**Kick-off memo: four-door stainless steel nitrogen dry cabinet**

Chip and board assembly shops need to keep wafers in their boxes, bare chips and circuit boards dry between process steps. We will build them a gas-tight cupboard on castors, flushed with nitrogen. We plan 300 a year at a middle price: buyers compare offers, but they send back a cabinet that leaks.

**Place**
- With its doors shut it stands in a bay 1,100 mm wide and 700 mm deep. Tubes and ducts behind it are not counted.
- It is rolled empty through a doorway 900 mm wide and 2,000 mm high, and loaded only on a level floor.
- Empty mass: 140 kg at most.
- The outside is wiped weekly with 70% isopropanol. All metal must be earthed against static.

**Storage**
- At least 750 L in one chamber.
- Five shelves of at least 700 x 400 mm, each for 80 kg evenly spread, adjustable in steps of 50 mm or less. They come out whole for cleaning.
- The contents can be seen with the doors shut.

**Doors**
- They open at least 90 degrees. An open door withstands 80 N at its free edge, pushed against the end of its swing.
- Each has a key, and its lock turns with 30 N at most.

**Drying**
- The user sets a humidity from 5 to 50% RH. The cabinet draws gas only when it is too damp inside, and none when power fails.
- Empty, it returns from 50 to 10% RH within 40 minutes.
- The purge flow is set and read from outside, without tools.

**Connections**
- Nitrogen at 2 to 4 bar through an 8 mm push-in tube (ISO 14743).
- Used gas leaves through a 50 mm duct; room air must not return that way.
- 12 V adapter with a 5.5 x 2.1 plug, 10 W at most.

Processes and suppliers are open.

---

**What the shelves and the clock ask for**

1. **Loads.** I size for 100 kg a shelf and 100 N at a door's edge, a quarter above the brief. With an estimated 126 kg empty, the full cabinet has 626 kg. On a level floor that averages 157 kg a castor. Wheels that swivel off centre shift up to some 15% more onto one of them, so I count on 1,800 N. But even a level floor can have a dip. If one wheel hangs free there under full load, two castors on a diagonal carry 313 kg each, and wheels that swivel off centre shift some 6% more onto one, which makes 332 kg, or 3,260 N. Castors for 230 kg would fall 102 kg short, so mine are rated for 350 kg.

2. **Gas flow.** The body is 900 x 600 x 1,890 mm, and its chamber 897.6 x 550.8 x 1,716 mm, or 848 L. Going from 50 to 10% RH takes ln 5 = 1.6 changes of gas. At 50 L/min that is 27 minutes, which leaves time for moisture from the walls, so I want the flowmeter to pass about 50 L/min even at 2 bar.

**A box of thin sheet that holds gas**

3. **Welded shell.** Bolted panels with sealant would be easier to ship, but they put metres of sealant where people wipe with solvent. I weld 304 sheet. The flanges of floor, roof and back turn away from the chamber and end flush with the side walls' edges, and the flat front lies flush with them too. Every seam to a side then lies on an outer edge, where it can be welded and dressed.

4. **Gauge.** The sheet is 1.21 mm. The next gauge, 1.52 mm, would add 7 m² x 0.31 mm x 7.9 = 17 kg to shell and doors, and break the 140 kg limit.

5. **Castors.** A strip of floor 80 mm wide has a section modulus of only 20 mm³. Two channels of 2.66 mm sheet therefore cross under the floor, which closes them to boxes of about 1,750 mm³. A wheel can swivel to 81 mm inside the wall: 1,800 N x 81 mm = 146 N·m, or 83 MPa. Over a dip, 3,260 N make it 264 N·m, or 151 MPa, which 304 bears, as it yields at about 205 MPa. The channels' ends are welded to the floor's side flanges, which pass the load into the walls.

**Getting a whole shelf past a pair of doors**

6. **Centre post.** The doors of a pair need something to seal on where they meet. A fixed post 60 mm wide would leave two gaps of 389 mm, too narrow for a level shelf even 400 mm deep. I screw the post in instead. With it out, the opening is 838 mm and a shelf of 832 mm passes level. Nylon washers and sponge pads seal its screws and ends.

7. **Shelves.** Each is a perforated tray of 0.91 mm sheet, 832 x 482 mm, with a rib spot welded below. The rib takes about half the load: 490 N over 824 mm gives 50 N·m. With the strip of shelf above it, its section of about 690 mm³ sees 73 MPa. Seven clips carry a shelf, hooked into uprights slotted every 30 mm. A nib on each clip stands behind the shelf's lip, so the shelf cannot slide off.

**Doors that press their seal and don't rub it**

8. **Overlay doors.** Inset doors would need an even gap all round. Mine lie over the flat front and press a hollow sponge gasket from 9 to 6.5 mm, 28%. A magnetic gasket is no use, as 304 hardly attracts it. The pivots stand 14 mm outboard of the gasket's outer crest, so that it is mostly pressed and little wiped.

9. **Pivots.** Each door turns on two 8 mm pins in blind bushes, because the inside of the door belongs to the chamber. Solid blocks at the ends of the door rails hold the pins at the sill and between lower and upper doors. Brackets under the cap hold the upper doors' top pins.

10. **Stay.** A flat link under each door ends the swing at 105 degrees, when its slider meets the end of a slot in the rail. There 100 N x 439 mm act on a lever of 92 mm and pull the link with 480 N. Beside its hole the link has 7.8 x 1.9 mm of steel: 32 MPa. The same force, 8 mm above the block, bends the pin. If it bears at the block's two ends, its 6 mm groove sees the most, about 2.3 N·m / 21 mm³ = 110 MPa.

11. **Window.** Toughened glass of 3.2 mm sits in a rubber H-section with a locking strip, so a broken pane can be changed.

12. **Lock.** A push latch would need a slam to flatten the gasket. A quarter-turn cam with an 11 degree ramp draws the door in. The gasket, at an estimated 40 N/m, asks about 51 N at the post. With friction of 0.25 that is 51 x 0.47 = 24 N at 35 mm from the spindle, or 14 N at the end of the 71 mm lever, which stands up by 35 degrees and so reaches only 59 mm. The lever folds into its case, a catch holds it and a key blocks it.

**Gas only when it is damp**

13. **Valve.** A constant bleed of 50 L/min would use 72 m³ a day. A humidity controller opens a normally closed 12 V solenoid valve instead, so loss of power shuts the gas.

14. **Flowmeter.** The fascia is 44 mm high and the meter's body 158 mm, so the meter goes on the right wall beside the valve. The needle sits ahead of the ball, which thus reads expanded gas and not supply pressure. The needle tapers by 5 degrees a side in a 2 mm seat. Open by its full 4 mm it leaves 1.8 mm², an estimated 50 L/min at 2 bar. The body holds up to 4 bar whenever the valve is shut. Alcohol can crack acrylic, which would also insulate the brass plug and bonnet, so the body is nickel-plated aluminium and shows the ball through a slot 9 mm wide. The O-ring on top of the glass tube presses on the bore's wall too, and so keeps gas out of the slot. The tube then bears the 4 bar alone, with 1.1 MPa in its 2.5 mm wall. A 3 mm polycarbonate shield over the slot stops splinters. It is screwed down only at its corners, so if the tube breaks it bows and lets the gas out at its sides.

15. **Path.** Gas enters under the roof through 40 jets and leaves low in the back through a one-way valve that opens at 20 Pa. The probe sits 38 mm above the floor, because room air is heavier than nitrogen and stays there longest.

**Making 300 a year**

- Shell, doors, cap, shelves, channels and brackets: laser-cut and, except for the flat side walls, folded. Bends need relieved corners, and holes stay clear of them. The doors' and shell's corners are then welded shut.
- Uprights: turret-punched, with 54 equal slots each.
- Shelf clips: 10,500 a year justify a progressive die.
- Lock case, lever and catch: milled aluminium, nickel plated, with round pocket corners.
- Pins, bushes, needle and hollow screws: turned.
- Meter body: milled aluminium, nickel plated.
- Display lens: cut from 2 mm borosilicate glass, edges ground.
- Bought: castors, glass, the flowmeter's shield, glazing rubber, key cylinders, solenoid valve, fittings, relief valve, probe, O-rings and screws.

**Order of assembly**

1. Weld the channels under the floor and dress their ends.
2. Add back, roof, front with its rails, and side walls, with the uprights already on them. Weld on the castor pads, polish and passivate.
3. Bolt on the castors.
4. Fit flowmeter, valve, inlet, relief valve and probe.
5. Hook in the clips, lay in the shelves, screw in the posts.
6. Fit locks and gaskets to the doors and drop the stays into the rails. Hang the lower doors, then the upper ones, clip on the stays and add the cams.
7. Fit and wire the controller, add the diffuser, glaze the doors and screw down the cap.
8. Test for leaks and check the flow.

**Check against the brief**

- Bay: met. 987 mm wide with the knob screwed out, 620 mm deep over the brake pedals.
- Doorway: met, end first. 1,892 mm high over the cap's screws.
- Mass of 140 kg: estimated at 126 kg, to be weighed.
- Volume: met, 848 L.
- Shelf size and steps: met, 832 x 482 mm and 30 mm.
- Shelves out whole: met, after four screws and the post.
- Shelf load: rib at 73 MPa; clips and uprights to be load-tested.
- Contents visible: met, one window in each door.
- Door angle: met, 105 degrees.
- Door load: link and pin have margin, with 32 and 110 MPa against a yield strength of about 205 MPa; the brazed stud and slider are to be tested.
- Key in each door: met.
- Lock effort: about 14 N plus seal friction, to be tested.
- Humidity range and 40 minutes: to be tested; 27 minutes by calculation, without moisture from the walls.
- Gas only when damp, none without power: met by the valve. Leakage, and so the use of gas while holding, is to be tested.
- Flow set and read outside: met up to about 60 L/min where the right side is open to view. In the bay the scale faces the side wall from 160 mm at most; a mock-up must show that it can be set and read there, or the meter has to face forward. At 4 bar the last three of the knob's eight turns go beyond the scale.
- Tube, duct and plug: met. The one-way valve's tightness is to be tested.
- Power: met, 6 W.
- Isopropanol: met, except that the display's ABS bezel is still to be wipe-tested. The meter body is nickel-plated aluminium, its shield polycarbonate and the display lens glass; acrylic would take only water.
- Earthing: met at the shell once a lead joins the M5 stud on its back to earth, as the polyamide wheels insulate. Met at the flowmeter, whose metal body earths its brass plug and bonnet through the hollow screws that hold it to the wall. To be tested at the shelves, which only lie on their clips, and at the doors, which rely on sliding contact between pin and bush.
- Cost: not costed. It must be worked out and set against rival offers before release.

I accept one weak spot: a lower door comes off only after the one above it. Another weak spot is still undecided. After a power cut nothing keeps the chamber dry, and buyers have yet to be asked how long their goods must stay dry without power.

design.py (build123d, millimetres) builds the pieces and their assembly, and ends with product, the parts list, where each made piece names the folder of its shop programs. Its other words: bodies: what moves as one, the first standing still; joins: how the copies of a body hold; joints: a tree, each at 0 in the pose drawn; after: joints that move first; holds_by: the pair that keeps a setting, or hand, or load; stops: copies that meet at the end of a range; loops: pins that close a linkage; rolls: how it runs on the floor; springs: their two ends; cables: drawn only; order: each copy with the way it comes from, and how far; show: about six seconds of the product at work; along: threaded on before the wire is fixed; carries: the load of its use; yearly: how many are made in a year; spec: the ratings, loads, sizes and flows of such a product; harnesses: wires and cables with their ends, holds and runs, cut to length. Part 1 of 2:

FILE: design.py
"""Four-door stainless steel nitrogen dry cabinet. The doors' faces lie at y = 0."""
from math import cos, radians, sin, sqrt, tan

from build123d import *


# Shell
W, D, H = 900, 600, 1890
T, SHELF_T, HEAVY_T, PLATE_T = 1.21, 0.91, 2.66, 4.76  # stock gauges
LONG_R = 2.4  # inside radius of the bends in back, front frame and uprights; all others have one thickness
BASE, CAP_H, FLANGE, SEAM, PUNCH_ROOM = 94, 44, 18, 0.5, 60
RAIL, RAIL_WALL, RAIL_R, BLOCK_L = 30, 2, 3, 70  # a tube between solid ends
RAIL_L = W - 2 * BLOCK_L
TOP, INNER = H - CAP_H, W / 2 - T
FRAME_Y, BACK_Y = RAIL + T, D - FLANGE  # the chamber's front and rear faces
FLOOR_Z, ROOF_Z = BASE + FLANGE, TOP - FLANGE
PANEL_H, PANEL_Z, DECK_Y = H - T - BASE, (H - T + BASE) / 2, (FRAME_Y + BACK_Y) / 2
OPENING_W, OPENING_H = 838, 770  # a shelf passes level
POST_W, POST_D, POST_T, LIP, POST_GAP, POST_SEAL = 60, 18, 1.52, 10, 3, (4.5, 2)
POST_Y = FRAME_Y - POST_T
LUG_W, LUG_OUT, POST_SCREW, POST_SCREWS, POST_WASHER = 38, 24, 12, 14, 0.8  # nylon washers seal the screws
CAP_SCREWS = [(x, y) for y in (FRAME_Y - 11, BACK_Y + 11) for x in (-220, 220)]
CLINCH = {3: (4.2, 6.3, 1.5), 4: (5.4, 7.9, 2), 5: (6.4, 8.7, 2)}  # hole, body, height

# Base
CASTOR_X, CASTOR_YS, CASTOR_BOLTS, CASTOR_PLATE = 388, (45, 538), (50, 70), 3
WHEEL_D, WHEEL_W, TRAIL = 65, 38, 20
CHANNEL_W, CHANNEL_YS, PAD, PAD_T = 80, (75, CASTOR_YS[1]), (70, 90), 9.53
CHANNEL_GAP, CHANNEL_SNIPE = 0.3, 3  # weld gap at each end; the legs' cut corners clear the floor's bend and vent the hollow
AXLE = (TRAIL, WHEEL_D / 2 + PAD_T - BASE)

# Shelves
SHELF_W, SHELF_D, SHELF_H, SHELF_LIP, SHELF_Y = 832, 482, 20, 18, 308
SHELF_TOPS = (420, 690, 1050, 1260, 1530)  # the middle one, just over the upper sill
VENT_D, VENT_PITCH, VENTS = 10, 80, (10, 6)
RIB_W, SPOT_LAP = 36, 14
UPRIGHT_W, UPRIGHT_D, UPRIGHT_L, UPRIGHT_YS = 50, 25, 1700, (85, 420)
UPRIGHT_XS = (-320, 0, 320)  # on the back
SLOT, SLOT_PITCH, SLOTS, FIRST_SLOT = 12, 30, 54, 190 - FLOOR_Z
CLIP_T, CLIP_W, CLIP_REACH, CLIP_H, CLIP_WEB = 1.52, 11.4, 33, 44, 14
NIB_L, NIB_H = 4.5, 4  # stands behind the shelf's lip
HOOK_GAP, HOOK_BACK, HOOK_H = 1.9, 6, 11
CHEEK = [(-CLIP_REACH, NIB_H), (NIB_L - CLIP_REACH, NIB_H), (NIB_L - CLIP_REACH, 0), *[(y, z - drop) for drop in (0, SLOT_PITCH) for y, z in (
    (0, 0), (HOOK_BACK, 0), (HOOK_BACK, -HOOK_H), (HOOK_GAP, -HOOK_H), (HOOK_GAP, -SLOT / 2), (0, -SLOT / 2))][1:],
    (0, -CLIP_H), (-6, -CLIP_H), (5 - CLIP_REACH, -CLIP_WEB), (-CLIP_REACH, -CLIP_WEB)]

# Doors
DOOR_W, DOOR_H, DOOR_D, DOOR_LIP = 448, 834, 23.5, 28
DOOR_X = (W - DOOR_W) / 2
BUSH_FLANGE, SHIM_T, SHIMS = 3, 1.6, 2  # a door stands on nylon shims and has 2.8 of play above it
DOOR_GAP = SHIMS * SHIM_T + BUSH_FLANGE
RAIL_ZS = (BASE, (BASE + TOP) / 2)
DOOR_ZS = [z + RAIL + DOOR_GAP + DOOR_H / 2 for z in RAIL_ZS]
LUG_LAP, TOP_LUG_LAP = DOOR_ZS[0] - OPENING_H / 2 - FLOOR_Z, ROOF_Z - DOOR_ZS[1] - OPENING_H / 2
PIVOT_X, PIVOT_Y, PIVOT_D, PIVOT_HOLE, PIVOT_OUT = 441, RAIL / 2, 8, 8.1, 14
PIVOT_GROOVE, PIVOT_EDGE, PIVOT_SCREW, PULL_THREAD = (6, 5.5), 0.8, 5, (4, 6)
BUSH_RIM, BUSH_D, BUSH_L, BUSH_BORE, BUSH_DEEP = 14, 9.85, 14, 8.3, 12
HINGE_W, HINGE_H, HINGE_BOLTS, HINGE_BOLT_Z = 40, 26, 25, 17
HINGE_X = PIVOT_X - HINGE_BOLTS / 2
SWING, STAY_ARM, STAY_L, STAY_W, STAY_T, STAY_Z = 105, 150, 240, 16, 1.9, 3.3  # 100 N at an open door's edge pull the stay with 480 N
STAY_PIN, STAY_COLLAR, STAY_FOOT, STAY_NECK, STAY_SLOT, KEYHOLE = 8, 14, (12, 1.5), 2.4, 8.4, 13
STUD_FLANGE, STUD_END, CLIP_GROOVE = 0.8, 0.9, (6, 0.75)  # DIN 6799
STAY_SHUT = PIVOT_X - STAY_ARM - STAY_L
STAY_OPEN = PIVOT_X - STAY_ARM * cos(radians(SWING)) - sqrt(STAY_L ** 2 - (STAY_ARM * sin(radians(SWING))) ** 2)
SLOT_ENDS = (STAY_SHUT - STAY_W, STAY_OPEN - (STAY_SLOT - STAY_PIN) / 2)
WINDOW_W, WINDOW_H, WINDOW_R, WINDOW_X = 326, 644, 75, 247  # over the seal
SEAL_W, SEAL_T, SKIN_LAP, PANE_INSET, PANE_T, FILLER_D, FILLER_Z = 13, 10, 4, 7, 3.2, 3, 4
GASKET_W, GASKET_T, GASKET_WALL = 10, 9, 1.2  # hollow D of EPDM sponge, drawn free; some 40 N a metre flatten it to 6.5
GASKET_X, GASKET_SPAN = 222, (410, 804)  # over the crests; the outer one lies 14 inboard of the pivot, so that it is pressed, not wiped

# Lock: x across, y up, z out of the door from the back of the plate
LOCK_X, LOCK_W, LOCK_H, LOCK_PLATE = 60, 32, 116, 2
CASE_W, CASE_H, CASE_D, CASE_R = 26, 110, 25, 3
POCKET_W, POCKET_END, POCKET_Z, POCKET_R = 14.4, -53, -11, 2.7
LOCK_SEAL_T, LOCK_OFF = 2, 1.6  # solid EPDM of 40 Shore A, free and clamped with some 500 N
SPINDLE_Y, SPINDLE_D, HEAD_D, HEAD_Z, RECESS_D, FORK_Z, SQUARE = 34, 12, 22, -14, 22.6, -6.6, 8
STOP_R, STOP_TOP, STOP_Z, GROOVE_Z = 7.5, -10.6, -12.3, -20
SLEEVE_D, SLEEVE_TIGHT, SLEEVE_RIM, SLEEVE_FLANGE = 16, 0.06, 20, 1.5
LEVER_W, LEVER_END, LEVER_LIP, LEVER_UNDER, LEVER_TOP, LIP_Z, LIFT = 14, -37.5, 1.5, -3, 5, -1, 35
PIN_D, PIN_FREE, LEVER_PIN, LEVER_EYE, PIN_Z, KEY_Y, KEY_D, KEY_KNURL = 3, 3.1, 4, 4.1, 1, -28, 10, 0.08
CATCH_Y, CATCH_Z, CATCH_R, PUSH = -38.5, -7, 3.5, 18
CATCH_TAIL = (10 * sin(radians(PUSH)) + POCKET_Z - CATCH_Z) / cos(radians(PUSH))  # meets the floor when pushed
CATCH_OUTLINE = [(0, -4), (5.5, -4), (5.5, -0.2), (0.7, 3.5), (0.7, 7.5), (-1, 11), (-9, 11), (-10, 8), (-10, CATCH_TAIL), (-3.5, CATCH_TAIL)]
THROAT_Y, THROAT_W = -1, 3.4  # about the catch's pin
THROAT_TOP = LIP_Z - CATCH_Z + 0.05
KEEPER_Y, KEEPER_Z, TONGUE_L, TONGUE_T = KEY_Y + 4.5, -6.3, 6.5, 2.4  # the pin that the key's tongue turns under
CASE_PINS = [(CATCH_Y, CATCH_Z), (KEEPER_Y, KEEPER_Z), (SPINDLE_Y + STOP_R + PIN_FREE / 2, STOP_Z)]
SPRING_D, SPRING_WIRE, SPRING_L, SEAT_D, SEAT_DEEP, LEVER_ARM, CATCH_ARM = 5, 0.5, 9, 5.3, 3, 7.2, 6.5
LEVER_SEAT = FORK_Z - SEAT_DEEP + SPRING_L - LEVER_UNDER
CLAMP_W, CLAMP_T, CLAMP_SCREWS, CLAMP_THREAD = 34, 1.9, (-51, 51), 8
CAM_Z, CAM_T, CAM_REACH, CAM_W, RAMP, RAMP_ANGLE = -(LOCK_OFF + POST_Y + POST_D), PLATE_T, 42, 24, (6, 26), 11
SHOE_T = 6
CAM_BACK = CAM_Z - SHOE_T - CAM_T
SPINDLE_END, SLEEVE_END, SLEEVE_FLARE, CAM_THREAD = CAM_BACK + 0.2, CAM_Z + 0.3, (0.5, 1.4), 11
PRESS, RUN, RING_GROOVE, RING_DEEP = 0.02, 0.05, 2, 1.2  # interference and running play; groove for a cord of 1.5

# Flowmeter: x out of the right wall, z up from the valve's axis
METER_Y, METER_Z, METER_D, METER_W, METER_FOOT, METER_TOP = 340, 1662, 40, 32, -17, 141
PORTS, PORT_D, PORT_IN, PORT_THREAD = (0, 118), 12, 11, 16  # M12 x 1
GLAND_GAP, RING_SEATED = 2.5, 1.5  # face seals with a cord of 2, which the threads pass with 0.5 to spare
RUN_OUT, RELIEF_GAP, RELIEF_DEEP = 2.6, 0.25, 3  # plain shank under a head, and its room in the body
BORE_D, BORE_Z, FEED_D, FEED_Z, PLUG_D, PLUG_THREAD = 16.5, 10, 12, 2, 18, 13  # M18 x 1
TUBE_D, TUBE_L, BALL_D = 16, 95, 8
TUBE_BORE = [(3, 0), (3, 2), (4.1, 4), (5.4, TUBE_L)]  # the ball stands at 5 to 60 L/min in bores of 8.25 to 10.6
TUBE_OUTSIDE = [(TUBE_D / 2, 0), (TUBE_D / 2, 3), (7.1, 6), (7.9, TUBE_L)]  # the section of a tube 16 x 2.5 throughout, over a gathered foot
TUBE_Z = BORE_Z + RING_SEATED
BALL_Z, PLUG_Z = TUBE_Z + 4.85, TUBE_Z + TUBE_L + RING_SEATED
PLUG_L, PLUG_HEAD, PLUG_HEAD_H, PLUG_BORE, PLUG_DEEP, PLUG_CROSS = METER_TOP - PLUG_Z, 27, 3, 10, 22, 6
FLOAT_PIN, FLOAT_PIN_Z = 2, 2  # across the plug's mouth: the ball stays in the glass
BALL_RISE = PLUG_Z + FLOAT_PIN_Z - (FLOAT_PIN + BALL_D) / 2 - BALL_Z
PLUG_NOSE, PLUG_WAIST, WAIST, PLUG_SLOT = 16.6, 14, (4, 22), (2.5, 1.5)
TICKS, TICK_Z, TICK_PITCH, TICK_L, TICK_W, TICK_DEEP = 12, 18, 7.5, 16, 0.8, 0.3
SIGHT, SIGHT_W = (13, 104), 9  # the slot in front of the tube ends short of both tube seals
SHIELD_L, SHIELD_T, SHIELD_Z, SHIELD_SCREWS, SHIELD_THREAD = 100, 3, 62, (24, 92), 7
HEX, STUD_HEAD, STUD_SEAL, STUD_BORE, SEAT_BORE, SEAT_L = 19, 14, 1.5, 6, 2, 3
G18, G18_PITCH, G18_DEEP = 9.73, 0.907, 8  # ISO 228 G1/8
BONNET_HEX, BONNET_OUT, BONNET_D, PISTON_D, STEM_THREAD, STEM_D = 6, 14, 14, 8, 7, 6  # M7 x 0.5
NEEDLE_PITCH, NEEDLE_TRAVEL, NEEDLE_ANGLE, NEEDLE_TIP, NEEDLE_D, NEEDLE_END = 0.5, 4, 5, 1.2, 4, 72  # 60 L/min after five turns at 4 bar
PISTON, NEEDLE_SCREW, NEEDLE_FLAT = (28, METER_D - NEEDLE_TRAVEL), (38, METER_D + BONNET_OUT), (0.5, 12)
KNOB_X, KNOB_D, KNOB_L, KNOB_EDGE, KNOB_SCREW = 56, 30, 26, 2, 9

# Gas and electrics inside and behind
HOSE_X, VALVE_Y, VALVE_Z, VALVE_L, VALVE_H, VALVE_BOLTS = 416, 235, 1705, 34, 26, 20
BOX_Y, BOX_W, BOX_H, BOX_D, JET_D, JET_PITCH, JETS = 255, 220, 148, 54, 3, 18, (10, 4)
BRACKET_H, BRACKET_SCREW, ELBOW, FITTING = 26, 16, 22, 20
SOCKET_D, SOCKET = 8.1, 16  # ISO 14743 push-in for a tube of 8
BOX_Z = ROOF_Z - SEAM - BOX_H / 2
BOX_SCREWS = [(VALVE_Y + y, VALVE_Z - VALVE_H / 2 + BRACKET_SCREW) for y in (-VALVE_BOLTS / 2, VALVE_BOLTS / 2)]
INLET, RELIEF, JACK, EARTH = (HOSE_X, METER_Z), (190, 170), (217, 1866), (120, 1866)  # x, z on the back
PROBE = (-200, 150)  # x, z on the back: just over the floor, where moist air, heavier than nitrogen, stays longest
GLAND = (HOSE_X, 190)  # x, y on the roof
ROOF_TIES = [(JACK[0], 140, 0), (JACK[0], 460, 0), (310, 115, -90), (130, 100, -90), (-100, 100, -90), (PROBE[0], 250, 0), (PROBE[0], 480, 0)]  # x, y, angle
BACK_TIES = range(1770, 250, -300)

# Display
PANEL_X, DISPLAY_Z, BEZEL_W, BEZEL_H, BEZEL_T = 320, H - CAP_H / 2, 144, 34, 2
DIGITS_X, DIGITS_W, DIGITS_H, LENS_LAP, KEY_XS, BUTTON_D = -28, 52, 20, 3, (22, 36, 50), 5
LAMP_X, LAMP_LENS_L = 8, 1.5
BOARD_ENDS, BOARD_H, BOARD_T, BOARD_HOLE, STANDOFF = (-130, 70), 34, 1.6, 3.2, 20
BOARD_HOLES = [(BOARD_ENDS[0] + 6, 0), (LAMP_X, -11), (LAMP_X, 11), (BOARD_ENDS[1] - 6, 0)]
LOOM_X, LOOM_W, LOOM_H = JACK[0] - PANEL_X, 42, 26
GROMMET_X = PANEL_X + BOARD_HOLES[0][0] + 5 + LOOM_W / 2

UP = (Align.CENTER, Align.CENTER, Align.MIN)
DOWN = (Align.CENTER, Align.CENTER, Align.MAX)


def span(x0, x1, y0, y1):
    """The corners of a rectangle."""
    return [(x0, y0), (x1, y0), (x1, y1), (x0, y1)]


def folded(points, t=T, r=None):
    """The section of a sheet that is bent along this middle line."""
    with BuildSketch() as section:
        with BuildLine():
            FilletPolyline(points, radius=(r or t) + t / 2)
        trace(line_width=t)
    return section.sketch


def channel(width, depth, lip=0, t=T, r=None):
    """A channel on its back; a positive lip turns inward, a negative one outward."""
    x, y = (width - t) / 2, depth - t / 2
    leg = [(x, t / 2), (x, y), (width / 2 - lip, y)] if lip else [(x, t / 2), (x, depth)]
    return folded([(-u, v) for u, v in reversed(leg)] + leg, t, r)


def pan(width, height, depth, lips=(0, 0), t=T, r=None):
    """A tray on its back with closed, relieved corners. Lips along x stop short, to let the last two bends' punch in."""
    bend = (r or t) + t
    with BuildPart() as p:
        for plane, across, along, lip in zip((Plane.YZ, Plane.XZ), (height, width), (width, height), lips):
            with BuildSketch(plane):
                add(channel(across, depth, lip, t, r))
            extrude(amount=along / 2 - bend, both=True)
            with BuildSketch(plane):
                add(channel(across, depth, lip, t, r))
                Rectangle(2 * across, 2 * bend, mode=Mode.SUBTRACT)
            extrude(amount=along / 2 - t - 0.2, both=True)
            if lip and plane == Plane.YZ:
                with Locations((0, 0, depth)), GridLocations(width, 0, 2, 1):
                    Box(2 * PUNCH_ROOM, height, 2 * bend, mode=Mode.SUBTRACT)
    return p.part


def open_pan(width, height, depth, r=T):
    """A tray without its wall at -y."""
    with BuildPart() as p:
        with Locations((0, -(r + T) / 2)):
            add(pan(width, height + r + T, depth, r=r))
        split(bisect_by=Plane.XZ.offset(height / 2), keep=Keep.BOTTOM)
    return p.part


def turned(*steps, bore=0):
    """A round piece along z from steps of (diameter, from, to)."""
    with BuildPart() as p:
        with BuildSketch(Plane.XZ):
            for d, z0, z1 in steps:
                Polygon(span(bore / 2, d / 2, z0, z1), align=None)
        revolve(axis=Axis.Z)
    return p.part


def hexagon(flats, z0, z1, *steps, bore=0):
    """A hexagon along z with round steps, bored through."""
    with BuildPart() as p:
        with BuildSketch(Plane.XY.offset(z0)):
            RegularPolygon(flats / 2, 6, major_radius=False)
        extrude(amount=z1 - z0)
        if steps:
            add(turned(*steps))
        if bore:
            Hole(bore / 2)
    return p.part


def window(inset):
    """The window's outline, so far inside the seal's outer edge."""
    with BuildSketch() as outline:
        RectangleRounded(WINDOW_W - 2 * inset, WINDOW_H - 2 * inset, WINDOW_R - inset)
    return outline.sketch


# ---- Shell. The panels' flanges turn away from the chamber and end flush with the sides, whose gas-tight seams thus all lie on their edges.
def make_left_side():
    with BuildPart() as p:
        with BuildSketch(Plane.YZ):
            Polygon(span(RAIL, D, 0, TOP - SEAM - BASE), align=None)
        extrude(amount=T)
    return p.part


def make_right_side():
    with BuildPart() as p:
        add(make_left_side().mirror(Plane.YZ))
        with BuildSketch(Plane.YZ), Locations([(METER_Y, METER_Z + z - BASE) for z in PORTS]):
            Circle(PORT_D / 2 + 0.25)
        extrude(amount=-T, mode=Mode.SUBTRACT)
    return p.part


def make_back():
    with BuildPart() as p:
        add(pan(2 * INNER, PANEL_H, FLANGE, r=LONG_R))
        for (x, z), d in ((INLET, 16.5), (RELIEF, 32.5), (JACK, 8.2), (EARTH, 5), (PROBE, 12.3)):
            with Locations((x, PANEL_Z - z)):
                Hole(d / 2)
        with BuildSketch(), Locations((PROBE[0], PANEL_Z - JACK[1])):
            RectangleRounded(LOOM_W, LOOM_H, 6)
        extrude(amount=T, mode=Mode.SUBTRACT)
        with BuildSketch(Plane.XZ.offset(PANEL_H / 2)), Locations([(x, y - BACK_Y) for x, y in CAP_SCREWS[2:]]):
            Circle(CLINCH[4][0] / 2)
        extrude(amount=-T, mode=Mode.SUBTRACT)
    return p.part


def make_front_frame():
    """Flat behind the doors; its top flange carries the cap."""
    with BuildPart() as p:
        with BuildSketch(Plane.YZ):
            add(folded([(-PANEL_H / 2, T / 2), ((PANEL_H - T) / 2, T / 2), ((PANEL_H - T) / 2, FLANGE)], r=LONG_R))
        extrude(amount=INNER, both=True)
        with BuildSketch(), Locations((0, -PANEL_Z)):
            with Locations([(0, z) for z in DOOR_ZS]):
                RectangleRounded(OPENING_W, OPENING_H, 8)
            with Locations((0, TOP + HINGE_BOLT_Z)), GridLocations(2 * HINGE_X, 0, 2, 1), GridLocations(HINGE_BOLTS, 0, 2, 1):
                Circle(CLINCH[5][0] / 2)
            with Locations((PANEL_X, DISPLAY_Z)), Locations(BOARD_HOLES):
                Circle(CLINCH[3][0] / 2)
            with Locations((GROMMET_X, DISPLAY_Z)):
                RectangleRounded(LOOM_W, LOOM_H, 6)
        extrude(amount=T, mode=Mode.SUBTRACT)
        with BuildSketch(Plane.XZ.offset(-PANEL_H / 2)), Locations([(x, FRAME_Y - y) for x, y in CAP_SCREWS[:2]]):
            Circle(CLINCH[4][0] / 2)
        extrude(amount=T, mode=Mode.SUBTRACT)
    return p.part


def make_floor():
    return pan(2 * INNER, BACK_Y - FRAME_Y, FLANGE)


def make_roof():
    with BuildPart() as p:
        add(make_floor())
        with Locations((GLAND[0], GLAND[1] - DECK_Y)):
            Hole(12.3 / 2)
    return p.part


def make_cap():
    with BuildPart() as p:
        add(open_pan(W + 2 * SEAM, D, CAP_H), rotation=(180, 0, 0))
        with BuildSketch(Plane.XZ.offset(D / 2)), Locations((PANEL_X, -CAP_H / 2)):
            with Locations((DIGITS_X, 0)):
                RectangleRounded(DIGITS_W, DIGITS_H, 1)
            with Locations([(x, 0) for x in (LAMP_X, *KEY_XS)]):
                Circle(BUTTON_D / 2 + 0.5)
        extrude(amount=-T, mode=Mode.SUBTRACT)
        with Locations([(x, y - D / 2) for x, y in CAP_SCREWS]):
            Hole(5 / 2)
    return p.part


def stay_slot(side):
    with BuildSketch() as outline, Locations((side * sum(SLOT_ENDS) / 2, 0)):
        SlotCenterToCenter(SLOT_ENDS[1] - SLOT_ENDS[0], STAY_SLOT)
    return outline.sketch


def make_rail():
    """The stays of the two doors above it run in slots, which they enter by keyholes beyond their travel."""
    with BuildPart() as p:
        with BuildSketch(Plane.YZ):
            RectangleRounded(RAIL, RAIL, RAIL_R)
            offset(amount=-RAIL_WALL, mode=Mode.SUBTRACT)
        extrude(amount=RAIL_L / 2, both=True)
        with BuildSketch():
            add([stay_slot(side) for side in (-1, 1)])
            with GridLocations(2 * SLOT_ENDS[0], 0, 2, 1):
                Circle(KEYHOLE / 2)
        extrude(amount=RAIL, mode=Mode.SUBTRACT)
    return p.part


def make_pivot_block():
    """Closes a rail's end and holds a pivot pin, which is its origin."""
    with BuildPart() as p:
        with BuildSketch(Plane.YZ.offset(W / 2 - PIVOT_X)):
            RectangleRounded(RAIL, RAIL, RAIL_R)
        extrude(amount=-BLOCK_L)
        Hole(PIVOT_HOLE / 2)
        with BuildSketch(Plane.YZ):
            Circle(PIVOT_SCREW / 2)
        extrude(amount=BLOCK_L, mode=Mode.SUBTRACT)
    return p.part


def make_middle_pin(below=PIVOT_OUT):
    """A set screw in its groove holds it; with that undone it slides out and frees the door."""
    with BuildPart() as p:
        add(turned((PIVOT_D, -RAIL / 2 - below, RAIL / 2 + PIVOT_OUT)))
        chamfer(p.edges().filter_by(GeomType.CIRCLE), PIVOT_EDGE)
        add(turned((RAIL, -PIVOT_GROOVE[1] / 2, PIVOT_GROOVE[1] / 2), bore=PIVOT_GROOVE[0]), mode=Mode.SUBTRACT)
    return p.part


def make_sill_pin():
    """It is drawn out downward by a screw in its end."""
    with BuildPart() as p:
        add(make_middle_pin(below=0))
        with Locations((0, 0, -RAIL / 2)):
            Hole(PULL_THREAD[0] / 2, PULL_THREAD[1])
    return p.part


def make_centre_post():
    """Seals the meeting edges and takes the cams; it unscrews to let the shelves out."""
    with BuildPart() as p:
        with BuildSketch(Plane.XZ):
            add(channel(POST_W, POST_D, LIP, POST_T))
        extrude(amount=OPENING_H / 2 - POST_GAP, both=True)
        with GridLocations(POST_SCREWS, OPENING_H - 2 * POST_SCREW, 2, 2):
            Hole(4.8 / 2)
    return p.part


def make_post_lug(lap=LUG_LAP):
    with BuildPart() as p:
        with BuildSketch() as s:
            Polygon(span(-LUG_W / 2, LUG_W / 2, POST_SCREW - LUG_OUT, POST_SCREW + lap), align=None)
            fillet(s.vertices(), 2)
        extrude(amount=PLATE_T)
        with GridLocations(POST_SCREWS, 0, 2, 1):
            Hole(4 / 2)
    return p.part


def make_top_lug():
    return make_post_lug(TOP_LUG_LAP)


def make_post_seal():
    """Fills the joint at a post's end, where the door gaskets cross it."""
    with BuildPart() as p:
        with BuildSketch():
            RectangleRounded(LUG_W, POST_SEAL[0], 1)
        extrude(amount=-POST_SEAL[1])
    return p.part


def make_base_channel():
    """Its ends are welded to the floor's side flanges, which take the castors' load into the walls."""
    with BuildPart() as p:
        with BuildSketch(Plane.YZ):
            add(channel(CHANNEL_W, FLANGE - T, t=HEAVY_T))
        extrude(amount=INNER - T - CHANNEL_GAP, both=True)
        chamfer(p.edges().filter_by(Axis.Y).group_by(Axis.Z)[-1], CHANNEL_SNIPE)
    return p.part


def make_castor_pad():
    with BuildPart() as p:
        with BuildSketch():
            RectangleRounded(*PAD, 5)
        extrude(amount=PAD_T)
        with GridLocations(*CASTOR_BOLTS, 2, 2):
            Hole(8 / 2)
    return p.part


def make_top_hinge():
    """Serves both hands: the pin is welded into the outer of its two holes."""
    with BuildPart() as p:
        wall = RAIL - PIVOT_Y - HEAVY_T / 2
        with BuildSketch(Plane.YZ):
            add(folded([(2.5 - PIVOT_Y, HEAVY_T / 2), (wall, HEAVY_T / 2), (wall, HINGE_H)], HEAVY_T))
        extrude(amount=HINGE_W / 2, both=True)
        with GridLocations(HINGE_BOLTS, 0, 2, 1):
            Hole(PIVOT_HOLE / 2)
        with Locations(Plane.XZ), Locations((0, HINGE_BOLT_Z)), GridLocations(HINGE_BOLTS, 0, 2, 1):
            Hole(6 / 2)
    return p.part


# ---- Shelving
def make_upright():
    """Its slotted face lies at y = 0 and the wall toward +y."""
    with BuildPart() as p:
        with BuildSketch():
            add(channel(UPRIGHT_W, UPRIGHT_D, -SPOT_LAP, r=LONG_R))
        extrude(amount=UPRIGHT_L, dir=(0, 0, 1))
        with BuildSketch(Plane.XZ), Locations([(0, FIRST_SLOT + i * SLOT_PITCH) for i in range(SLOTS)]):
            Rectangle(SLOT, SLOT)
        extrude(amount=-T, mode=Mode.SUBTRACT)
    return p.part


def make_shelf_clip():
    """Two cheeks with two hooks each; the shelf lies on z = 0, between upright and nib."""
    with BuildPart() as p:
        with BuildSketch(), Locations((0, -CLIP_REACH)):
            add(channel(CLIP_W, CLIP_REACH + HOOK_BACK, t=CLIP_T))
        extrude(amount=CLIP_H, both=True)
        with BuildSketch(Plane.YZ):
            Polygon(CHEEK, align=None)
        extrude(amount=CLIP_W, both=True, mode=Mode.INTERSECT)
    return p.part


def make_shelf():
    with BuildPart() as p:
        add(pan(SHELF_W, SHELF_D, SHELF_H, (SHELF_LIP, SHELF_LIP), SHELF_T))
        with BuildSketch(), GridLocations(VENT_PITCH, VENT_PITCH, *VENTS):
            Circle(VENT_D / 2)
        extrude(amount=SHELF_T, mode=Mode.SUBTRACT)
    return p.part


def make_shelf_rib():
    with BuildPart() as p:
        with BuildSketch(Plane.YZ):
            add(channel(RIB_W, SHELF_H - 2 * SHELF_T, -SPOT_LAP, SHELF_T))
        extrude(amount=SHELF_W / 2 - 4, both=True)
    return p.part


# ---- Doors
def make_door():
    """One pan serves both hands: turned over, it is the left door. Its lips run to the end walls, and its corners are welded shut."""
    with BuildPart() as p:
        add(pan(DOOR_W, DOOR_H, DOOR_D, (0, DOOR_LIP)))
        with BuildSketch():
            with Locations((WINDOW_X - DOOR_X, 0)):
                add(window(SKIN_LAP))
            with Locations((LOCK_X - DOOR_X, 0)):
                RectangleRounded(CASE_W + 0.4, CASE_H + 0.4, CASE_R)
        extrude(amount=T, mode=Mode.SUBTRACT)
        with Locations(Plane.XZ), Locations((PIVOT_X - DOOR_X, PIVOT_Y)):
            Hole(10 / 2)
    return p.part


def make_door_lip():
    """An angle that carries the gasket across the door's top and bottom."""
    with BuildPart() as p:
        with BuildSketch(Plane.YZ):
            add(folded([(T / 2, 6), (T / 2, DOOR_D - T / 2), (DOOR_LIP - T, DOOR_D - T / 2)]))
        extrude(amount=DOOR_W / 2 - DOOR_LIP - 0.2, both=True)
    return p.part


def make_pivot_bush():
    """Blind, as the inside of the door belongs to the chamber; it also earths the door."""
    with BuildPart() as p:
        add(turned((BUSH_RIM, -BUSH_FLANGE, 0), (BUSH_D, 0, BUSH_L)))
        Hole(BUSH_BORE / 2, BUSH_DEEP)
    return p.part


def make_door_stay():
    """Lies under the shut door, from a stud on the door to a slider in the rail. Heights of all three count from the rail's top."""
    with BuildPart() as p:
        with BuildSketch(Plane.XY.offset(STAY_Z)), Locations((-STAY_L / 2, 0)):
            SlotCenterToCenter(STAY_L, STAY_W)
            with GridLocations(STAY_L, 0, 2, 1):
                Circle(STAY_PIN / 2 + 0.1, mode=Mode.SUBTRACT)
        extrude(amount=STAY_T)
    return p.part


def make_stay_slider():
    return turned((STAY_FOOT[0], -STAY_NECK - STAY_FOOT[1], -STAY_NECK), (STAY_PIN, -STAY_NECK, STAY_Z + STAY_T), (STAY_COLLAR, 0, STAY_Z))


def make_stay_stud():
    groove = STAY_Z - CLIP_GROOVE[1]
    return turned((STAY_PIN, STUD_END, groove), (CLIP_GROOVE[0], groove, STAY_Z), (STAY_PIN, STAY_Z, DOOR_GAP), (STAY_COLLAR, DOOR_GAP - STUD_FLANGE, DOOR_GAP))


def make_filler_strip():
    """Pressed into the window seal last of all, it locks the lips on skin and pane."""
    with BuildPart() as p:
        path = Pos(0, 0, FILLER_Z) * window(SEAL_W / 2).wire()
        with BuildSketch(Plane(path @ 0, z_dir=path % 0)):
            Circle(FILLER_D / 2)
        sweep(path=path)
    return p.part


def make_window_seal():
    """A length of H-section, laid round the opening and butted; drawn free: its lips grip skin and pane, and its web is squeezed between them."""
    with BuildPart() as p:
        with BuildSketch():
            add(window(0))
            add(window(SEAL_W), mode=Mode.SUBTRACT)
        extrude(amount=SEAL_T / 2, both=True)
        chamfer([e for f in p.faces().filter_by(Axis.Z) for e in f.outer_wire().edges()], 2.5)
        with BuildSketch():
            add(window(-1))
            add(window(SKIN_LAP), mode=Mode.SUBTRACT)
        extrude(amount=T / 2 - 0.2, both=True, mode=Mode.SUBTRACT)
        extrude(window(PANE_INSET + 0.6), PANE_T / 2 - 0.3, both=True, mode=Mode.SUBTRACT)
        add(make_filler_strip(), mode=Mode.SUBTRACT)
    return p.part


def make_pane():
    with BuildPart() as p:
        extrude(window(PANE_INSET), PANE_T / 2, both=True)
    return p.part


def gasket_section():
    with BuildSketch() as section:
        SlotOverall(2 * GASKET_T, GASKET_W, rotation=90)
        split(bisect_by=Plane.ZX)
        offset(amount=-GASKET_WALL, mode=Mode.SUBTRACT)
    return section.sketch


def make_door_gasket(length=GASKET_SPAN[1]):
    """One side of a door's gasket, mitred and bonded to the next."""
    with BuildPart() as p:
        with BuildSketch(Plane.YZ):
            add(gasket_section())
        extrude(amount=length / 2 + GASKET_W, both=True)
        for end in (-1, 1):
            split(bisect_by=Plane((end * length / 2, 0, 0), z_dir=(-end, 1, 0)))
    return p.part


def make_cross_gasket():
    return make_door_gasket(GASKET_SPAN[0])


# ---- Lock. The catch frees the lever, a spring lifts it, and a quarter turn takes the cam from behind the post.
def make_lock_case():
    with BuildPart() as p:
        with BuildSketch():
            RectangleRounded(LOCK_W, LOCK_H, CASE_R)
        extrude(amount=LOCK_PLATE)
        with BuildSketch():
            RectangleRounded(CASE_W, CASE_H, CASE_R)
        extrude(amount=-CASE_D)
        with BuildSketch(Plane.XY.offset(POCKET_Z)), Locations((0, (SPINDLE_Y + POCKET_END) / 2)):
            RectangleRounded(POCKET_W, SPINDLE_Y - POCKET_END, POCKET_R)
        extrude(amount=CASE_D, mode=Mode.SUBTRACT)
        with Locations((0, SPINDLE_Y, LOCK_PLATE)):
            CounterBoreHole(SLEEVE_D / 2, RECESS_D / 2, LOCK_PLATE - HEAD_Z + SLEEVE_FLANGE)
        with Locations((0, CATCH_Y - CATCH_ARM, POCKET_Z)):
            Hole(SEAT_D / 2, SEAT_DEEP)
        with Locations([(0, y, -CASE_D) for y in CLAMP_SCREWS]):
            Hole(3 / 2, CLAMP_THREAD)
        with Locations(Plane.YZ), Locations(CASE_PINS):
            Hole((PIN_D - PRESS) / 2)
    return p.part


def make_lock_seal():
    with BuildPart() as p:
        with BuildSketch():
            RectangleRounded(LOCK_W, LOCK_H, CASE_R)
            RectangleRounded(CASE_W, CASE_H, CASE_R, mode=Mode.SUBTRACT)
        extrude(amount=-LOCK_SEAL_T)
    return p.part


def make_lock_clamp():
    """Its legs bear on the door's skin along the whole seal; its web meets the case when that is squeezed."""
    with BuildPart() as p:
        with BuildSketch(Plane.XZ):
            add(channel(CLAMP_W, CLAMP_T + CASE_D - LOCK_OFF - T, t=CLAMP_T))
        extrude(amount=CASE_H / 2, both=True)
        with Locations([(0, y) for y in CLAMP_SCREWS]):
            Hole(3.4 / 2)
        with Locations((0, SPINDLE_Y)):
            Hole(SLEEVE_D / 2 + 0.5)
    return p.part


def make_lock_sleeve():
    """Its mouth is flared to let the spindle's O-ring in."""
    seat = HEAD_Z - SLEEVE_FLANGE
    with BuildPart() as p:
        add(turned((SLEEVE_RIM, seat, HEAD_Z), (SLEEVE_D + SLEEVE_TIGHT, -CASE_D, seat), (SLEEVE_D - 0.2, SLEEVE_END, -CASE_D), bore=SPINDLE_D))
        with Locations((0, 0, HEAD_Z)):
            Cone(SPINDLE_D / 2, SPINDLE_D / 2 + SLEEVE_FLARE[0], SLEEVE_FLARE[1], align=DOWN, mode=Mode.SUBTRACT)
    return p.part


def make_lock_spindle():
    with BuildPart() as p:
        add(turned((HEAD_D, HEAD_Z, LEVER_TOP), (SPINDLE_D - 2 * RUN, CAM_Z, HEAD_Z)))
        add(turned((HEAD_D, GROOVE_Z - RING_GROOVE / 2, GROOVE_Z + RING_GROOVE / 2), bore=SPINDLE_D - 2 * RING_DEEP), mode=Mode.SUBTRACT)
        with Locations((0, 0, FORK_Z)):
            Box(POCKET_W, HEAD_D, HEAD_D, align=UP, mode=Mode.SUBTRACT)
        with BuildSketch(Plane.XY.offset(HEAD_Z)):  # two flats that meet the stop pin a quarter turn apart
            Circle(HEAD_D / 2)
            with Locations((STOP_R - HEAD_D, STOP_R - HEAD_D)):
                RectangleRounded(2 * HEAD_D, 2 * HEAD_D, STOP_R, mode=Mode.SUBTRACT)
        extrude(amount=STOP_TOP - HEAD_Z, mode=Mode.SUBTRACT)
        with Locations((0, 0, SPINDLE_END)):
            Box(SQUARE, SQUARE, CAM_Z - SPINDLE_END, align=UP)
            Hole(5 / 2, CAM_THREAD)
        with Locations((0, -LEVER_ARM, FORK_Z)):
            Hole(SEAT_D / 2, SEAT_DEEP)
        with Locations(Plane.YZ), Locations((0, PIN_Z)):
            Hole((LEVER_PIN - PRESS) / 2)
    return p.part


def make_lock_lever():
    tail = (PIN_Z - FORK_Z - (PIN_Z - LEVER_UNDER) * cos(radians(LIFT))) / sin(radians(LIFT))  # meets the fork's floor
    with BuildPart() as p:
        with BuildSketch(Plane.YZ):
            Polygon(span(LEVER_END, SPINDLE_Y + tail, LEVER_UNDER, LEVER_TOP), align=None)
            Polygon(span(LEVER_END - LEVER_LIP, LEVER_END, LEVER_UNDER, LIP_Z), align=None)
            with Locations((SPINDLE_Y, PIN_Z)):
                Circle(LEVER_EYE / 2, mode=Mode.SUBTRACT)
        extrude(amount=LEVER_W / 2, both=True)
        with Locations((0, KEY_Y)):
            Hole(KEY_D / 2)
        with Locations((0, SPINDLE_Y - LEVER_ARM, LEVER_UNDER)):
            Hole(SEAT_D / 2, LEVER_SEAT)
    return p.part


def make_lock_catch():
    """A rocking button about its pin: a hook over the lever's lip, and a heel that rests on the pocket's floor."""
    with BuildPart() as p:
        with BuildSketch(Plane.YZ) as s:
            Polygon(CATCH_OUTLINE, align=None)
            fillet(s.vertices().sort_by_distance(CATCH_OUTLINE[-1])[0], CATCH_R)
            Polygon(span(THROAT_Y, 10, THROAT_TOP - THROAT_W, THROAT_TOP), align=None, mode=Mode.SUBTRACT)
            Circle(PIN_FREE / 2, mode=Mode.SUBTRACT)
        extrude(amount=LEVER_W / 2, both=True)
        with Locations((0, -CATCH_ARM, POCKET_Z - SEAT_DEEP + SPRING_L - CATCH_Z)):
            Cylinder(SEAT_D / 2, SPRING_L, align=DOWN, mode=Mode.SUBTRACT)
    return p.part


def make_lock_cam(t=CAM_T):
    r = CAM_W / 2
    with BuildPart() as p:
        with BuildSketch() as s:
            Polygon((r, -r), (r, r), (-14, r), (-22, RAMP[1]), (8 - CAM_REACH, RAMP[1]), (-CAM_REACH, r), (-CAM_REACH, -r), align=None)
            fillet(s.vertices(), 4)
            Rectangle(SQUARE + 0.25, SQUARE + 0.25, mode=Mode.SUBTRACT)
        extrude(amount=-t)
    return p.part


def make_cam_shoe():
    """Faces the steel cam, on the same square. Its ramp runs in behind the post and draws the door onto its gasket."""
    with BuildPart() as p:
        add(make_lock_cam(SHOE_T))
        split(bisect_by=Plane((0, RAMP[0], 0)).rotated((-RAMP_ANGLE, 0, 0)), keep=Keep.BOTTOM)
    return p.part


def make_lock_spring():
    return turned((SPRING_D, 0, SPRING_L), bore=SPRING_D - 2 * SPRING_WIRE)


# ---- Flowmeter. Its turned pieces lie along z, the studs and the needle measured from the cabinet's wall.
def port(d, thread, drilled):
    """The room of a port with a thread of pitch 1: O-ring recess, relief, thread and core hole."""
    return turned((d + 2 * GLAND_GAP, -RING_SEATED, 0), (d + 2 * RELIEF_GAP, -RELIEF_DEEP, 0), (d, -thread, 0), (d - 1, -drilled, 0))


def make_meter_body():
    with BuildPart() as p:
        with Locations((METER_D / 2, 0, METER_FOOT)):
            Box(METER_D, METER_W, METER_TOP - METER_FOOT, align=UP)
        with Locations((METER_D / 2, 0, METER_TOP)):
            add(port(PLUG_D, PLUG_THREAD, PLUG_L), mode=Mode.SUBTRACT)
            CounterBoreHole(FEED_D / 2, BORE_D / 2, METER_TOP - BORE_Z, METER_TOP - FEED_Z)
        with Locations(Plane.YZ.offset(METER_D), *[Plane((0, 0, z), z_dir=(-1, 0, 0)) for z in PORTS]):
            add(port(PORT_D, PORT_THREAD, METER_D / 2), mode=Mode.SUBTRACT)
        with BuildSketch(Plane.YZ.offset(METER_D)), Locations([(0, TICK_Z + i * TICK_PITCH) for i in range(TICKS)]):
            SlotCenterToCenter(TICK_L, TICK_W)
        extrude(amount=-TICK_DEEP, mode=Mode.SUBTRACT)
        with BuildSketch(Plane.YZ.offset(METER_D)), Locations((0, sum(SIGHT) / 2)):
            SlotOverall(SIGHT[1] - SIGHT[0], SIGHT_W, rotation=90)
        extrude(amount=-METER_D / 2, mode=Mode.SUBTRACT)
        with Locations(Plane.YZ.offset(METER_D)), Locations((0, SHIELD_Z)), GridLocations(*SHIELD_SCREWS, 2, 2):
            Hole(3 / 2, SHIELD_THREAD)
    return p.part


def make_sight_shield():
    """Stops splinters; held only at its corners, it bows and lets the gas out if the tube breaks."""
    with BuildPart() as p:
        with BuildSketch():
            RectangleRounded(METER_W, SHIELD_L, 2)
        extrude(amount=SHIELD_T)
        with GridLocations(*SHIELD_SCREWS, 2, 2):
            Hole(3.4 / 2)
    return p.part


def make_meter_tube():
    with BuildPart() as p:
        with BuildSketch(Plane.XZ):
            Polygon(*TUBE_OUTSIDE, *reversed(TUBE_BORE), align=None)
        revolve(axis=Axis.Z)
    return p.part


def make_meter_plug():
    """Presses the tube between its O-rings; the gas leaves by the cross hole."""
    with BuildPart() as p:
        add(turned((PLUG_NOSE, 0, WAIST[0]), (PLUG_WAIST, *WAIST), (PLUG_D, WAIST[1], PLUG_L), (PLUG_HEAD, PLUG_L, PLUG_L + PLUG_HEAD_H)))
        Hole(PLUG_BORE / 2, PLUG_DEEP)
        with Locations(Plane.YZ), Locations((0, PORTS[1] - PLUG_Z)):
            Hole(PLUG_CROSS / 2)
        with Locations(Plane.YZ), Locations((0, FLOAT_PIN_Z)):
            Hole((FLOAT_PIN - PRESS) / 2)
        with Locations((0, 0, PLUG_L + PLUG_HEAD_H)):
            Box(PLUG_HEAD, *PLUG_SLOT, align=DOWN, mode=Mode.SUBTRACT)
    return p.part


def make_outlet_stud(mouth=STUD_BORE):
    """A hollow screw that holds the meter to the wall and takes an elbow."""
    with BuildPart() as p:
        add(hexagon(HEX, -T - STUD_HEAD, -T - STUD_SEAL, (PORT_D, -T - STUD_SEAL, PORT_IN), bore=mouth))
        with Locations(Plane((0, 0, -T - STUD_HEAD), z_dir=(0, 0, -1))):
            CounterBoreHole(STUD_BORE / 2, G18 / 2, G18_DEEP, STUD_HEAD + T + PORT_IN - SEAT_L)
    return p.part


def make_seat_stud():
    return make_outlet_stud(SEAT_BORE)


def make_bonnet():
    with BuildPart() as p:
        add(hexagon(HEX, 0, BONNET_HEX, (PORT_D, -PORT_IN, 0), (BONNET_D, 0, BONNET_OUT), bore=STEM_THREAD))
        Cylinder(PISTON_D / 2, PORT_IN, align=DOWN, mode=Mode.SUBTRACT)
    return p.part


def on_cone(d):
    """Where the shut needle's cone has this diameter."""
    return PORT_IN + (d - SEAT_BORE) / 2 / tan(radians(NEEDLE_ANGLE))


def make_needle():
    with BuildPart() as p:
        groove = sum(PISTON) / 2
        add(turned((NEEDLE_D, on_cone(NEEDLE_D), PISTON[0]), (STEM_D, PISTON[0], NEEDLE_END), (PISTON_D - 2 * RUN, *PISTON), (STEM_THREAD, *NEEDLE_SCREW)))
        add(turned((HEX, groove - RING_GROOVE / 2, groove + RING_GROOVE / 2), bore=PISTON_D - 2 * RING_DEEP), mode=Mode.SUBTRACT)
        with Locations((0, 0, on_cone(NEEDLE_TIP))):
            Cone(NEEDLE_TIP / 2, NEEDLE_D / 2, on_cone(NEEDLE_D) - on_cone(NEEDLE_TIP), align=UP)
        with Locations((STEM_D - NEEDLE_FLAT[0], 0, NEEDLE_END)):
            Box(STEM_D, STEM_D, NEEDLE_FLAT[1], align=DOWN, mode=Mode.SUBTRACT)
    return p.part


def make_knob():
    # its rim is knurled
    with BuildPart() as p:
        Cylinder(KNOB_D / 2, KNOB_L, align=UP)
        chamfer(p.edges().filter_by(GeomType.CIRCLE), KNOB_EDGE)
        Hole(STEM_D / 2 + RUN, NEEDLE_END - KNOB_X + 1)
        with BuildSketch(Plane.YZ), Locations((0, KNOB_SCREW)):
            Circle(4 / 2)
        extrude(amount=KNOB_D, mode=Mode.SUBTRACT)
    return p.part


# ---- Nitrogen module and controller
def make_valve_bracket():
    """A U that is welded to the wall; the valve stands in it and the diffuser hangs on its free leg."""
    with BuildPart() as p:
        with BuildSketch(Plane.XZ), Locations((INNER - HOSE_X - (BOX_D - T) / 2, -HEAVY_T)):
            add(channel(BOX_D - T, BRACKET_H + HEAVY_T, t=HEAVY_T))
        extrude(amount=VALVE_L / 2, both=True)
        with GridLocations(0, VALVE_BOLTS, 1, 2):
            Hole(4.5 / 2)
        with BuildSketch(Plane.YZ), Locations((0, BRACKET_SCREW)), GridLocations(VALVE_BOLTS, 0, 2, 1):
            Circle(CLINCH[4][0] / 2)
        extrude(amount=-BOX_D, mode=Mode.SUBTRACT)
    return p.part


def make_diffuser():
    """A box over the valve, against the wall and just under the roof; the gas leaves by forty jets and by its open seams."""
    with BuildPart() as p:
        add(open_pan(BOX_W, BOX_H, BOX_D), rotation=(0, 0, 180))
        with BuildSketch():
            with GridLocations(JET_PITCH, JET_PITCH, *JETS):
                Circle(JET_D / 2)
            with Locations([(y - BOX_Y, z - BOX_Z) for y, z in BOX_SCREWS]):
                Circle(5 / 2)
        extrude(amount=T, mode=Mode.SUBTRACT)
    return p.part


def make_board():
    with BuildPart() as p:
        with BuildSketch():
            Polygon(span(*BOARD_ENDS, -BOARD_H / 2, BOARD_H / 2), align=None)
        extrude(amount=BOARD_T)
        with Locations(BOARD_HOLES):
            Hole(BOARD_HOLE / 2)
    return p.part


def make_lens(play=0):
    with BuildPart() as p:
        with BuildSketch():
            RectangleRounded(DIGITS_W + 2 * LENS_LAP + play, DIGITS_H + 2 * LENS_LAP + play, 2)
        extrude(amount=BEZEL_T)
    return p.part


def make_bezel():
    with BuildPart() as p:
        with BuildSketch():
            RectangleRounded(BEZEL_W, BEZEL_H, 2)
        extrude(amount=BEZEL_T)
        with Locations((DIGITS_X, 0)):
            add(make_lens(0.3), mode=Mode.SUBTRACT)
        with Locations([(x, 0) for x in (LAMP_X, *KEY_XS)]):
            Hole(BUTTON_D / 2)
    return p.part


# ---- Bought parts
def make_screw(d, length):
    """ISO 7380 button head."""
    with BuildPart() as p:
        add(turned((d, -length, 0), (1.9 * d, 0, 0.55 * d)))
        fillet(p.edges().sort_by(Axis.Z)[-1], 0.45 * d)
        add(hexagon(d / 2 + 0.5, 0.15 * d, d), mode=Mode.SUBTRACT)
    return p.part


def make_clinch_nut(d):
    hole, body, height = CLINCH[d]
    return turned((hole, -0.9, 0), (body, 0, height), bore=d)


def make_o_ring(bore, cord):
    return Torus((bore + cord) / 2, cord / 2)


def make_castor_plate():
    with BuildPart() as p:
        with BuildSketch():
            RectangleRounded(*PAD, 6)
        extrude(amount=-CASTOR_PLATE)
        add(turned((46, -12, 0), (12, -15, 0)))
        with GridLocations(*CASTOR_BOLTS, 2, 2):
            Hole(9 / 2)
    return p.part


def make_castor_fork(braked=False):
    with BuildPart() as p:
        with BuildSketch(Plane.YZ) as s:
            Polygon((-23, -12), (-23, -24), (TRAIL - 8, AXLE[1] - 10), (TRAIL + 11, AXLE[1] - 10), (26, -12), align=None)
            fillet(s.vertices().group_by(Axis.Y)[0], 8)
        extrude(amount=WHEEL_W / 2 + 4, both=True)
        with Locations((0, 0, -15)):
            Box(WHEEL_W + 2, 2 * WHEEL_D, WHEEL_D, align=DOWN, mode=Mode.SUBTRACT)
        Hole(12.1 / 2)
        with Locations(Plane.YZ), Locations(AXLE):
            Cylinder(5, WHEEL_W + 14)
        if braked:
            with BuildSketch(Plane.YZ):
                add(folded([(-22, -13.5), (-36, -13.5), (-46, -23), (-62, -20)], 3))
            extrude(amount=WHEEL_W / 2 - 4, both=True)
    return p.part


def make_castor_wheel():
    with BuildPart() as p:
        Cylinder(WHEEL_D / 2, WHEEL_W)
        fillet(p.edges().filter_by(GeomType.CIRCLE), 5)
        Cylinder(10, WHEEL_W + 1.8)
        Hole(10.1 / 2)
    return p.part


def make_key_plug():
    """Its tongue turns under the keeper pin. Turned too early it lands on that pin before the catch can hook, and the lever springs back."""
    end = KEEPER_Z - PIN_D / 2 - TONGUE_T
    with BuildPart() as p:
        add(turned((6.9, -4.5, LEVER_TOP + 0.8), (5, end, -4.5)))
        with BuildSketch(Plane.XY.offset(end)):
            Polygon(span(0, TONGUE_L, -2, 2), align=None)
        extrude(amount=TONGUE_T)
        with Locations((0, 0, LEVER_TOP)):
            Box(1.4, 5, 12, mode=Mode.SUBTRACT)
    return p.part


def make_valve():
    with BuildPart() as p:
        Box(VALVE_H, VALVE_L, VALVE_H)
        with Locations((0, 0, VALVE_H / 2)):
            Box(VALVE_H, 28, 30, align=UP)
            Cylinder(6, 35, align=UP)
        with Locations(Plane.XZ.offset(VALVE_L / 2), Plane.ZX.offset(VALVE_L / 2)):
            CounterBoreHole(4 / 2, G18 / 2, G18_DEEP)
        with Locations((0, 0, -VALVE_H / 2)), GridLocations(0, VALVE_BOLTS, 1, 2):
            Hole(4 / 2, 6)
    return p.part


def make_elbow():
    """Screws in toward -z; the tube leaves toward +x."""
    out = INNER - STUD_HEAD - HOSE_X
    with BuildPart() as p:
        add(hexagon(14, 0, 6, (G18, -6, 0), (13, 0, out + 7)))
        with Locations(Plane.YZ), Locations((0, out)):
            Cylinder(7, ELBOW, align=UP)
        with Locations(Plane.YZ.offset(ELBOW)), Locations((0, out)):
            CounterBoreHole(6 / 2, SOCKET_D / 2, SOCKET, ELBOW)
        Hole(5.5 / 2, out + 2)
    return p.part


def make_valve_fitting():
    with BuildPart() as p:
        add(hexagon(14, 0, 8, (G18, -6, 0), (13, 0, FITTING)))
        with Locations((0, 0, FITTING)):
            CounterBoreHole(6 / 2, SOCKET_D / 2, SOCKET)
    return p.part


def make_inlet_union():
    """ISO 14743 push-in for a tube of 8 at both ends."""
    with BuildPart() as p:
        add(hexagon(22, -6, 0, (15, -18, 0), (16, 0, 17)))
        with Locations((0, 0, 17), Plane((0, 0, -18), z_dir=(0, 0, -1))):
            CounterBoreHole(6 / 2, SOCKET_D / 2, SOCKET)
    return p.part


def make_socket():
    with BuildPart() as p:
        add(turned((10, 0, 2), (8, -8, 0), (6.5, -13, -8)))
        add(turned((5.6, -7.5, 2), bore=2), mode=Mode.SUBTRACT)
    return p.part


def make_key_switch():
    with BuildPart() as p:
        Box(6, 6, 3.5, align=UP)
        Cylinder(3.5 / 2, 13, align=UP)
    return p.part


def make_grommet():
    with BuildPart() as p:
        with BuildSketch():
            RectangleRounded(LOOM_W + 1.4, LOOM_H + 1.4, 6.7)
            offset(amount=-1.5, mode=Mode.SUBTRACT)
        extrude(amount=T / 2 + 0.8, both=True)
        with BuildSketch():
            Rectangle(2 * LOOM_W, 2 * LOOM_H)
            RectangleRounded(LOOM_W, LOOM_H, 6, mode=Mode.SUBTRACT)
        extrude(amount=T / 2, both=True, mode=Mode.SUBTRACT)
    return p.part


def make_tie_mount():
    with BuildPart() as p:
        Box(28, 28, 1.5, align=UP)
        Box(9, 9, 5, align=UP)
        with Locations((0, 0, 1.5)):
            Box(9, 5, 2, align=UP, mode=Mode.SUBTRACT)
    return p.part


# ---- Places
FRONT, REAR, OVER, RIGHT, LEFT = Rot(90, 0, 0), Rot(-90, 0, 0), Rot(180, 0, 0), Rot(0, 90, 0), Rot(0, -90, 0)  # where z points
LEAVES = [(side, z) for z in DOOR_ZS for side in (-1, 1)]
DOORS = [Pos(side * DOOR_X, 0, z) * REAR * Rot(0, 0, 90 - 90 * side) for side, z in LEAVES]
WINDOWS = [Pos(side * WINDOW_X, T / 2, z) * FRONT for side, z in LEAVES]
GASKETS = [door * Pos(GASKET_X - DOOR_X, 0, DOOR_D) * Rot(0, 0, turn) for door in DOORS for turn in (0, 180)]
PIVOTS = [Pos(side * PIVOT_X, PIVOT_Y, z + RAIL / 2) * Rot(0, 0, 90 - 90 * side) for z in RAIL_ZS for side in (-1, 1)]
STAYS = [pivot * Pos(-STAY_ARM, 0, RAIL / 2) for pivot in PIVOTS]
LOCKS = [Pos(side * LOCK_X, -LOCK_OFF, z) * FRONT for side, z in LEAVES]
SPINDLES = [lock * Pos(0, SPINDLE_Y) for lock in LOCKS]
CAMS = [at * Pos(0, 0, CAM_Z) * Rot(0, 0, 90 - 90 * side) for at, (side, _) in zip(SPINDLES, LEAVES)]
SPRINGS = [lock * Pos(0, y, z - SEAT_DEEP) for lock in LOCKS for y, z in ((SPINDLE_Y - LEVER_ARM, FORK_Z), (CATCH_Y - CATCH_ARM, POCKET_Z))]
CASTORS = [Pos(x, y, BASE - PAD_T) for y in CASTOR_YS for x in (-CASTOR_X, CASTOR_X)]
WHEELS = [castor * Pos(0, *AXLE) * RIGHT for castor in CASTORS]
UPRIGHTS = [Pos(side * (INNER - UPRIGHT_D), y) * Rot(0, 0, -90 * side) for side in (-1, 1) for y in UPRIGHT_YS] + [Pos(x, BACK_Y - UPRIGHT_D) for x in UPRIGHT_XS]

LUGS = [Pos(0, FRAME_Y, z + end * (OPENING_H / 2 - POST_SCREW)) * REAR * Rot(0, 0, 90 + 90 * end) for z in DOOR_ZS for end in (-1, 1)]
POST_HOLES = [lug * Pos(side * POST_SCREWS / 2, 0, -POST_T) * OVER for lug in LUGS for side in (-1, 1)]
HINGE_SCREWS = [Pos(x + dx, FRAME_Y, TOP + HINGE_BOLT_Z) for x in (-HINGE_X, HINGE_X) for dx in (-HINGE_BOLTS / 2, HINGE_BOLTS / 2)]
METER = Pos(W / 2, METER_Y, METER_Z)
COLUMN, STEM = METER * Pos(METER_D / 2, 0), METER * RIGHT
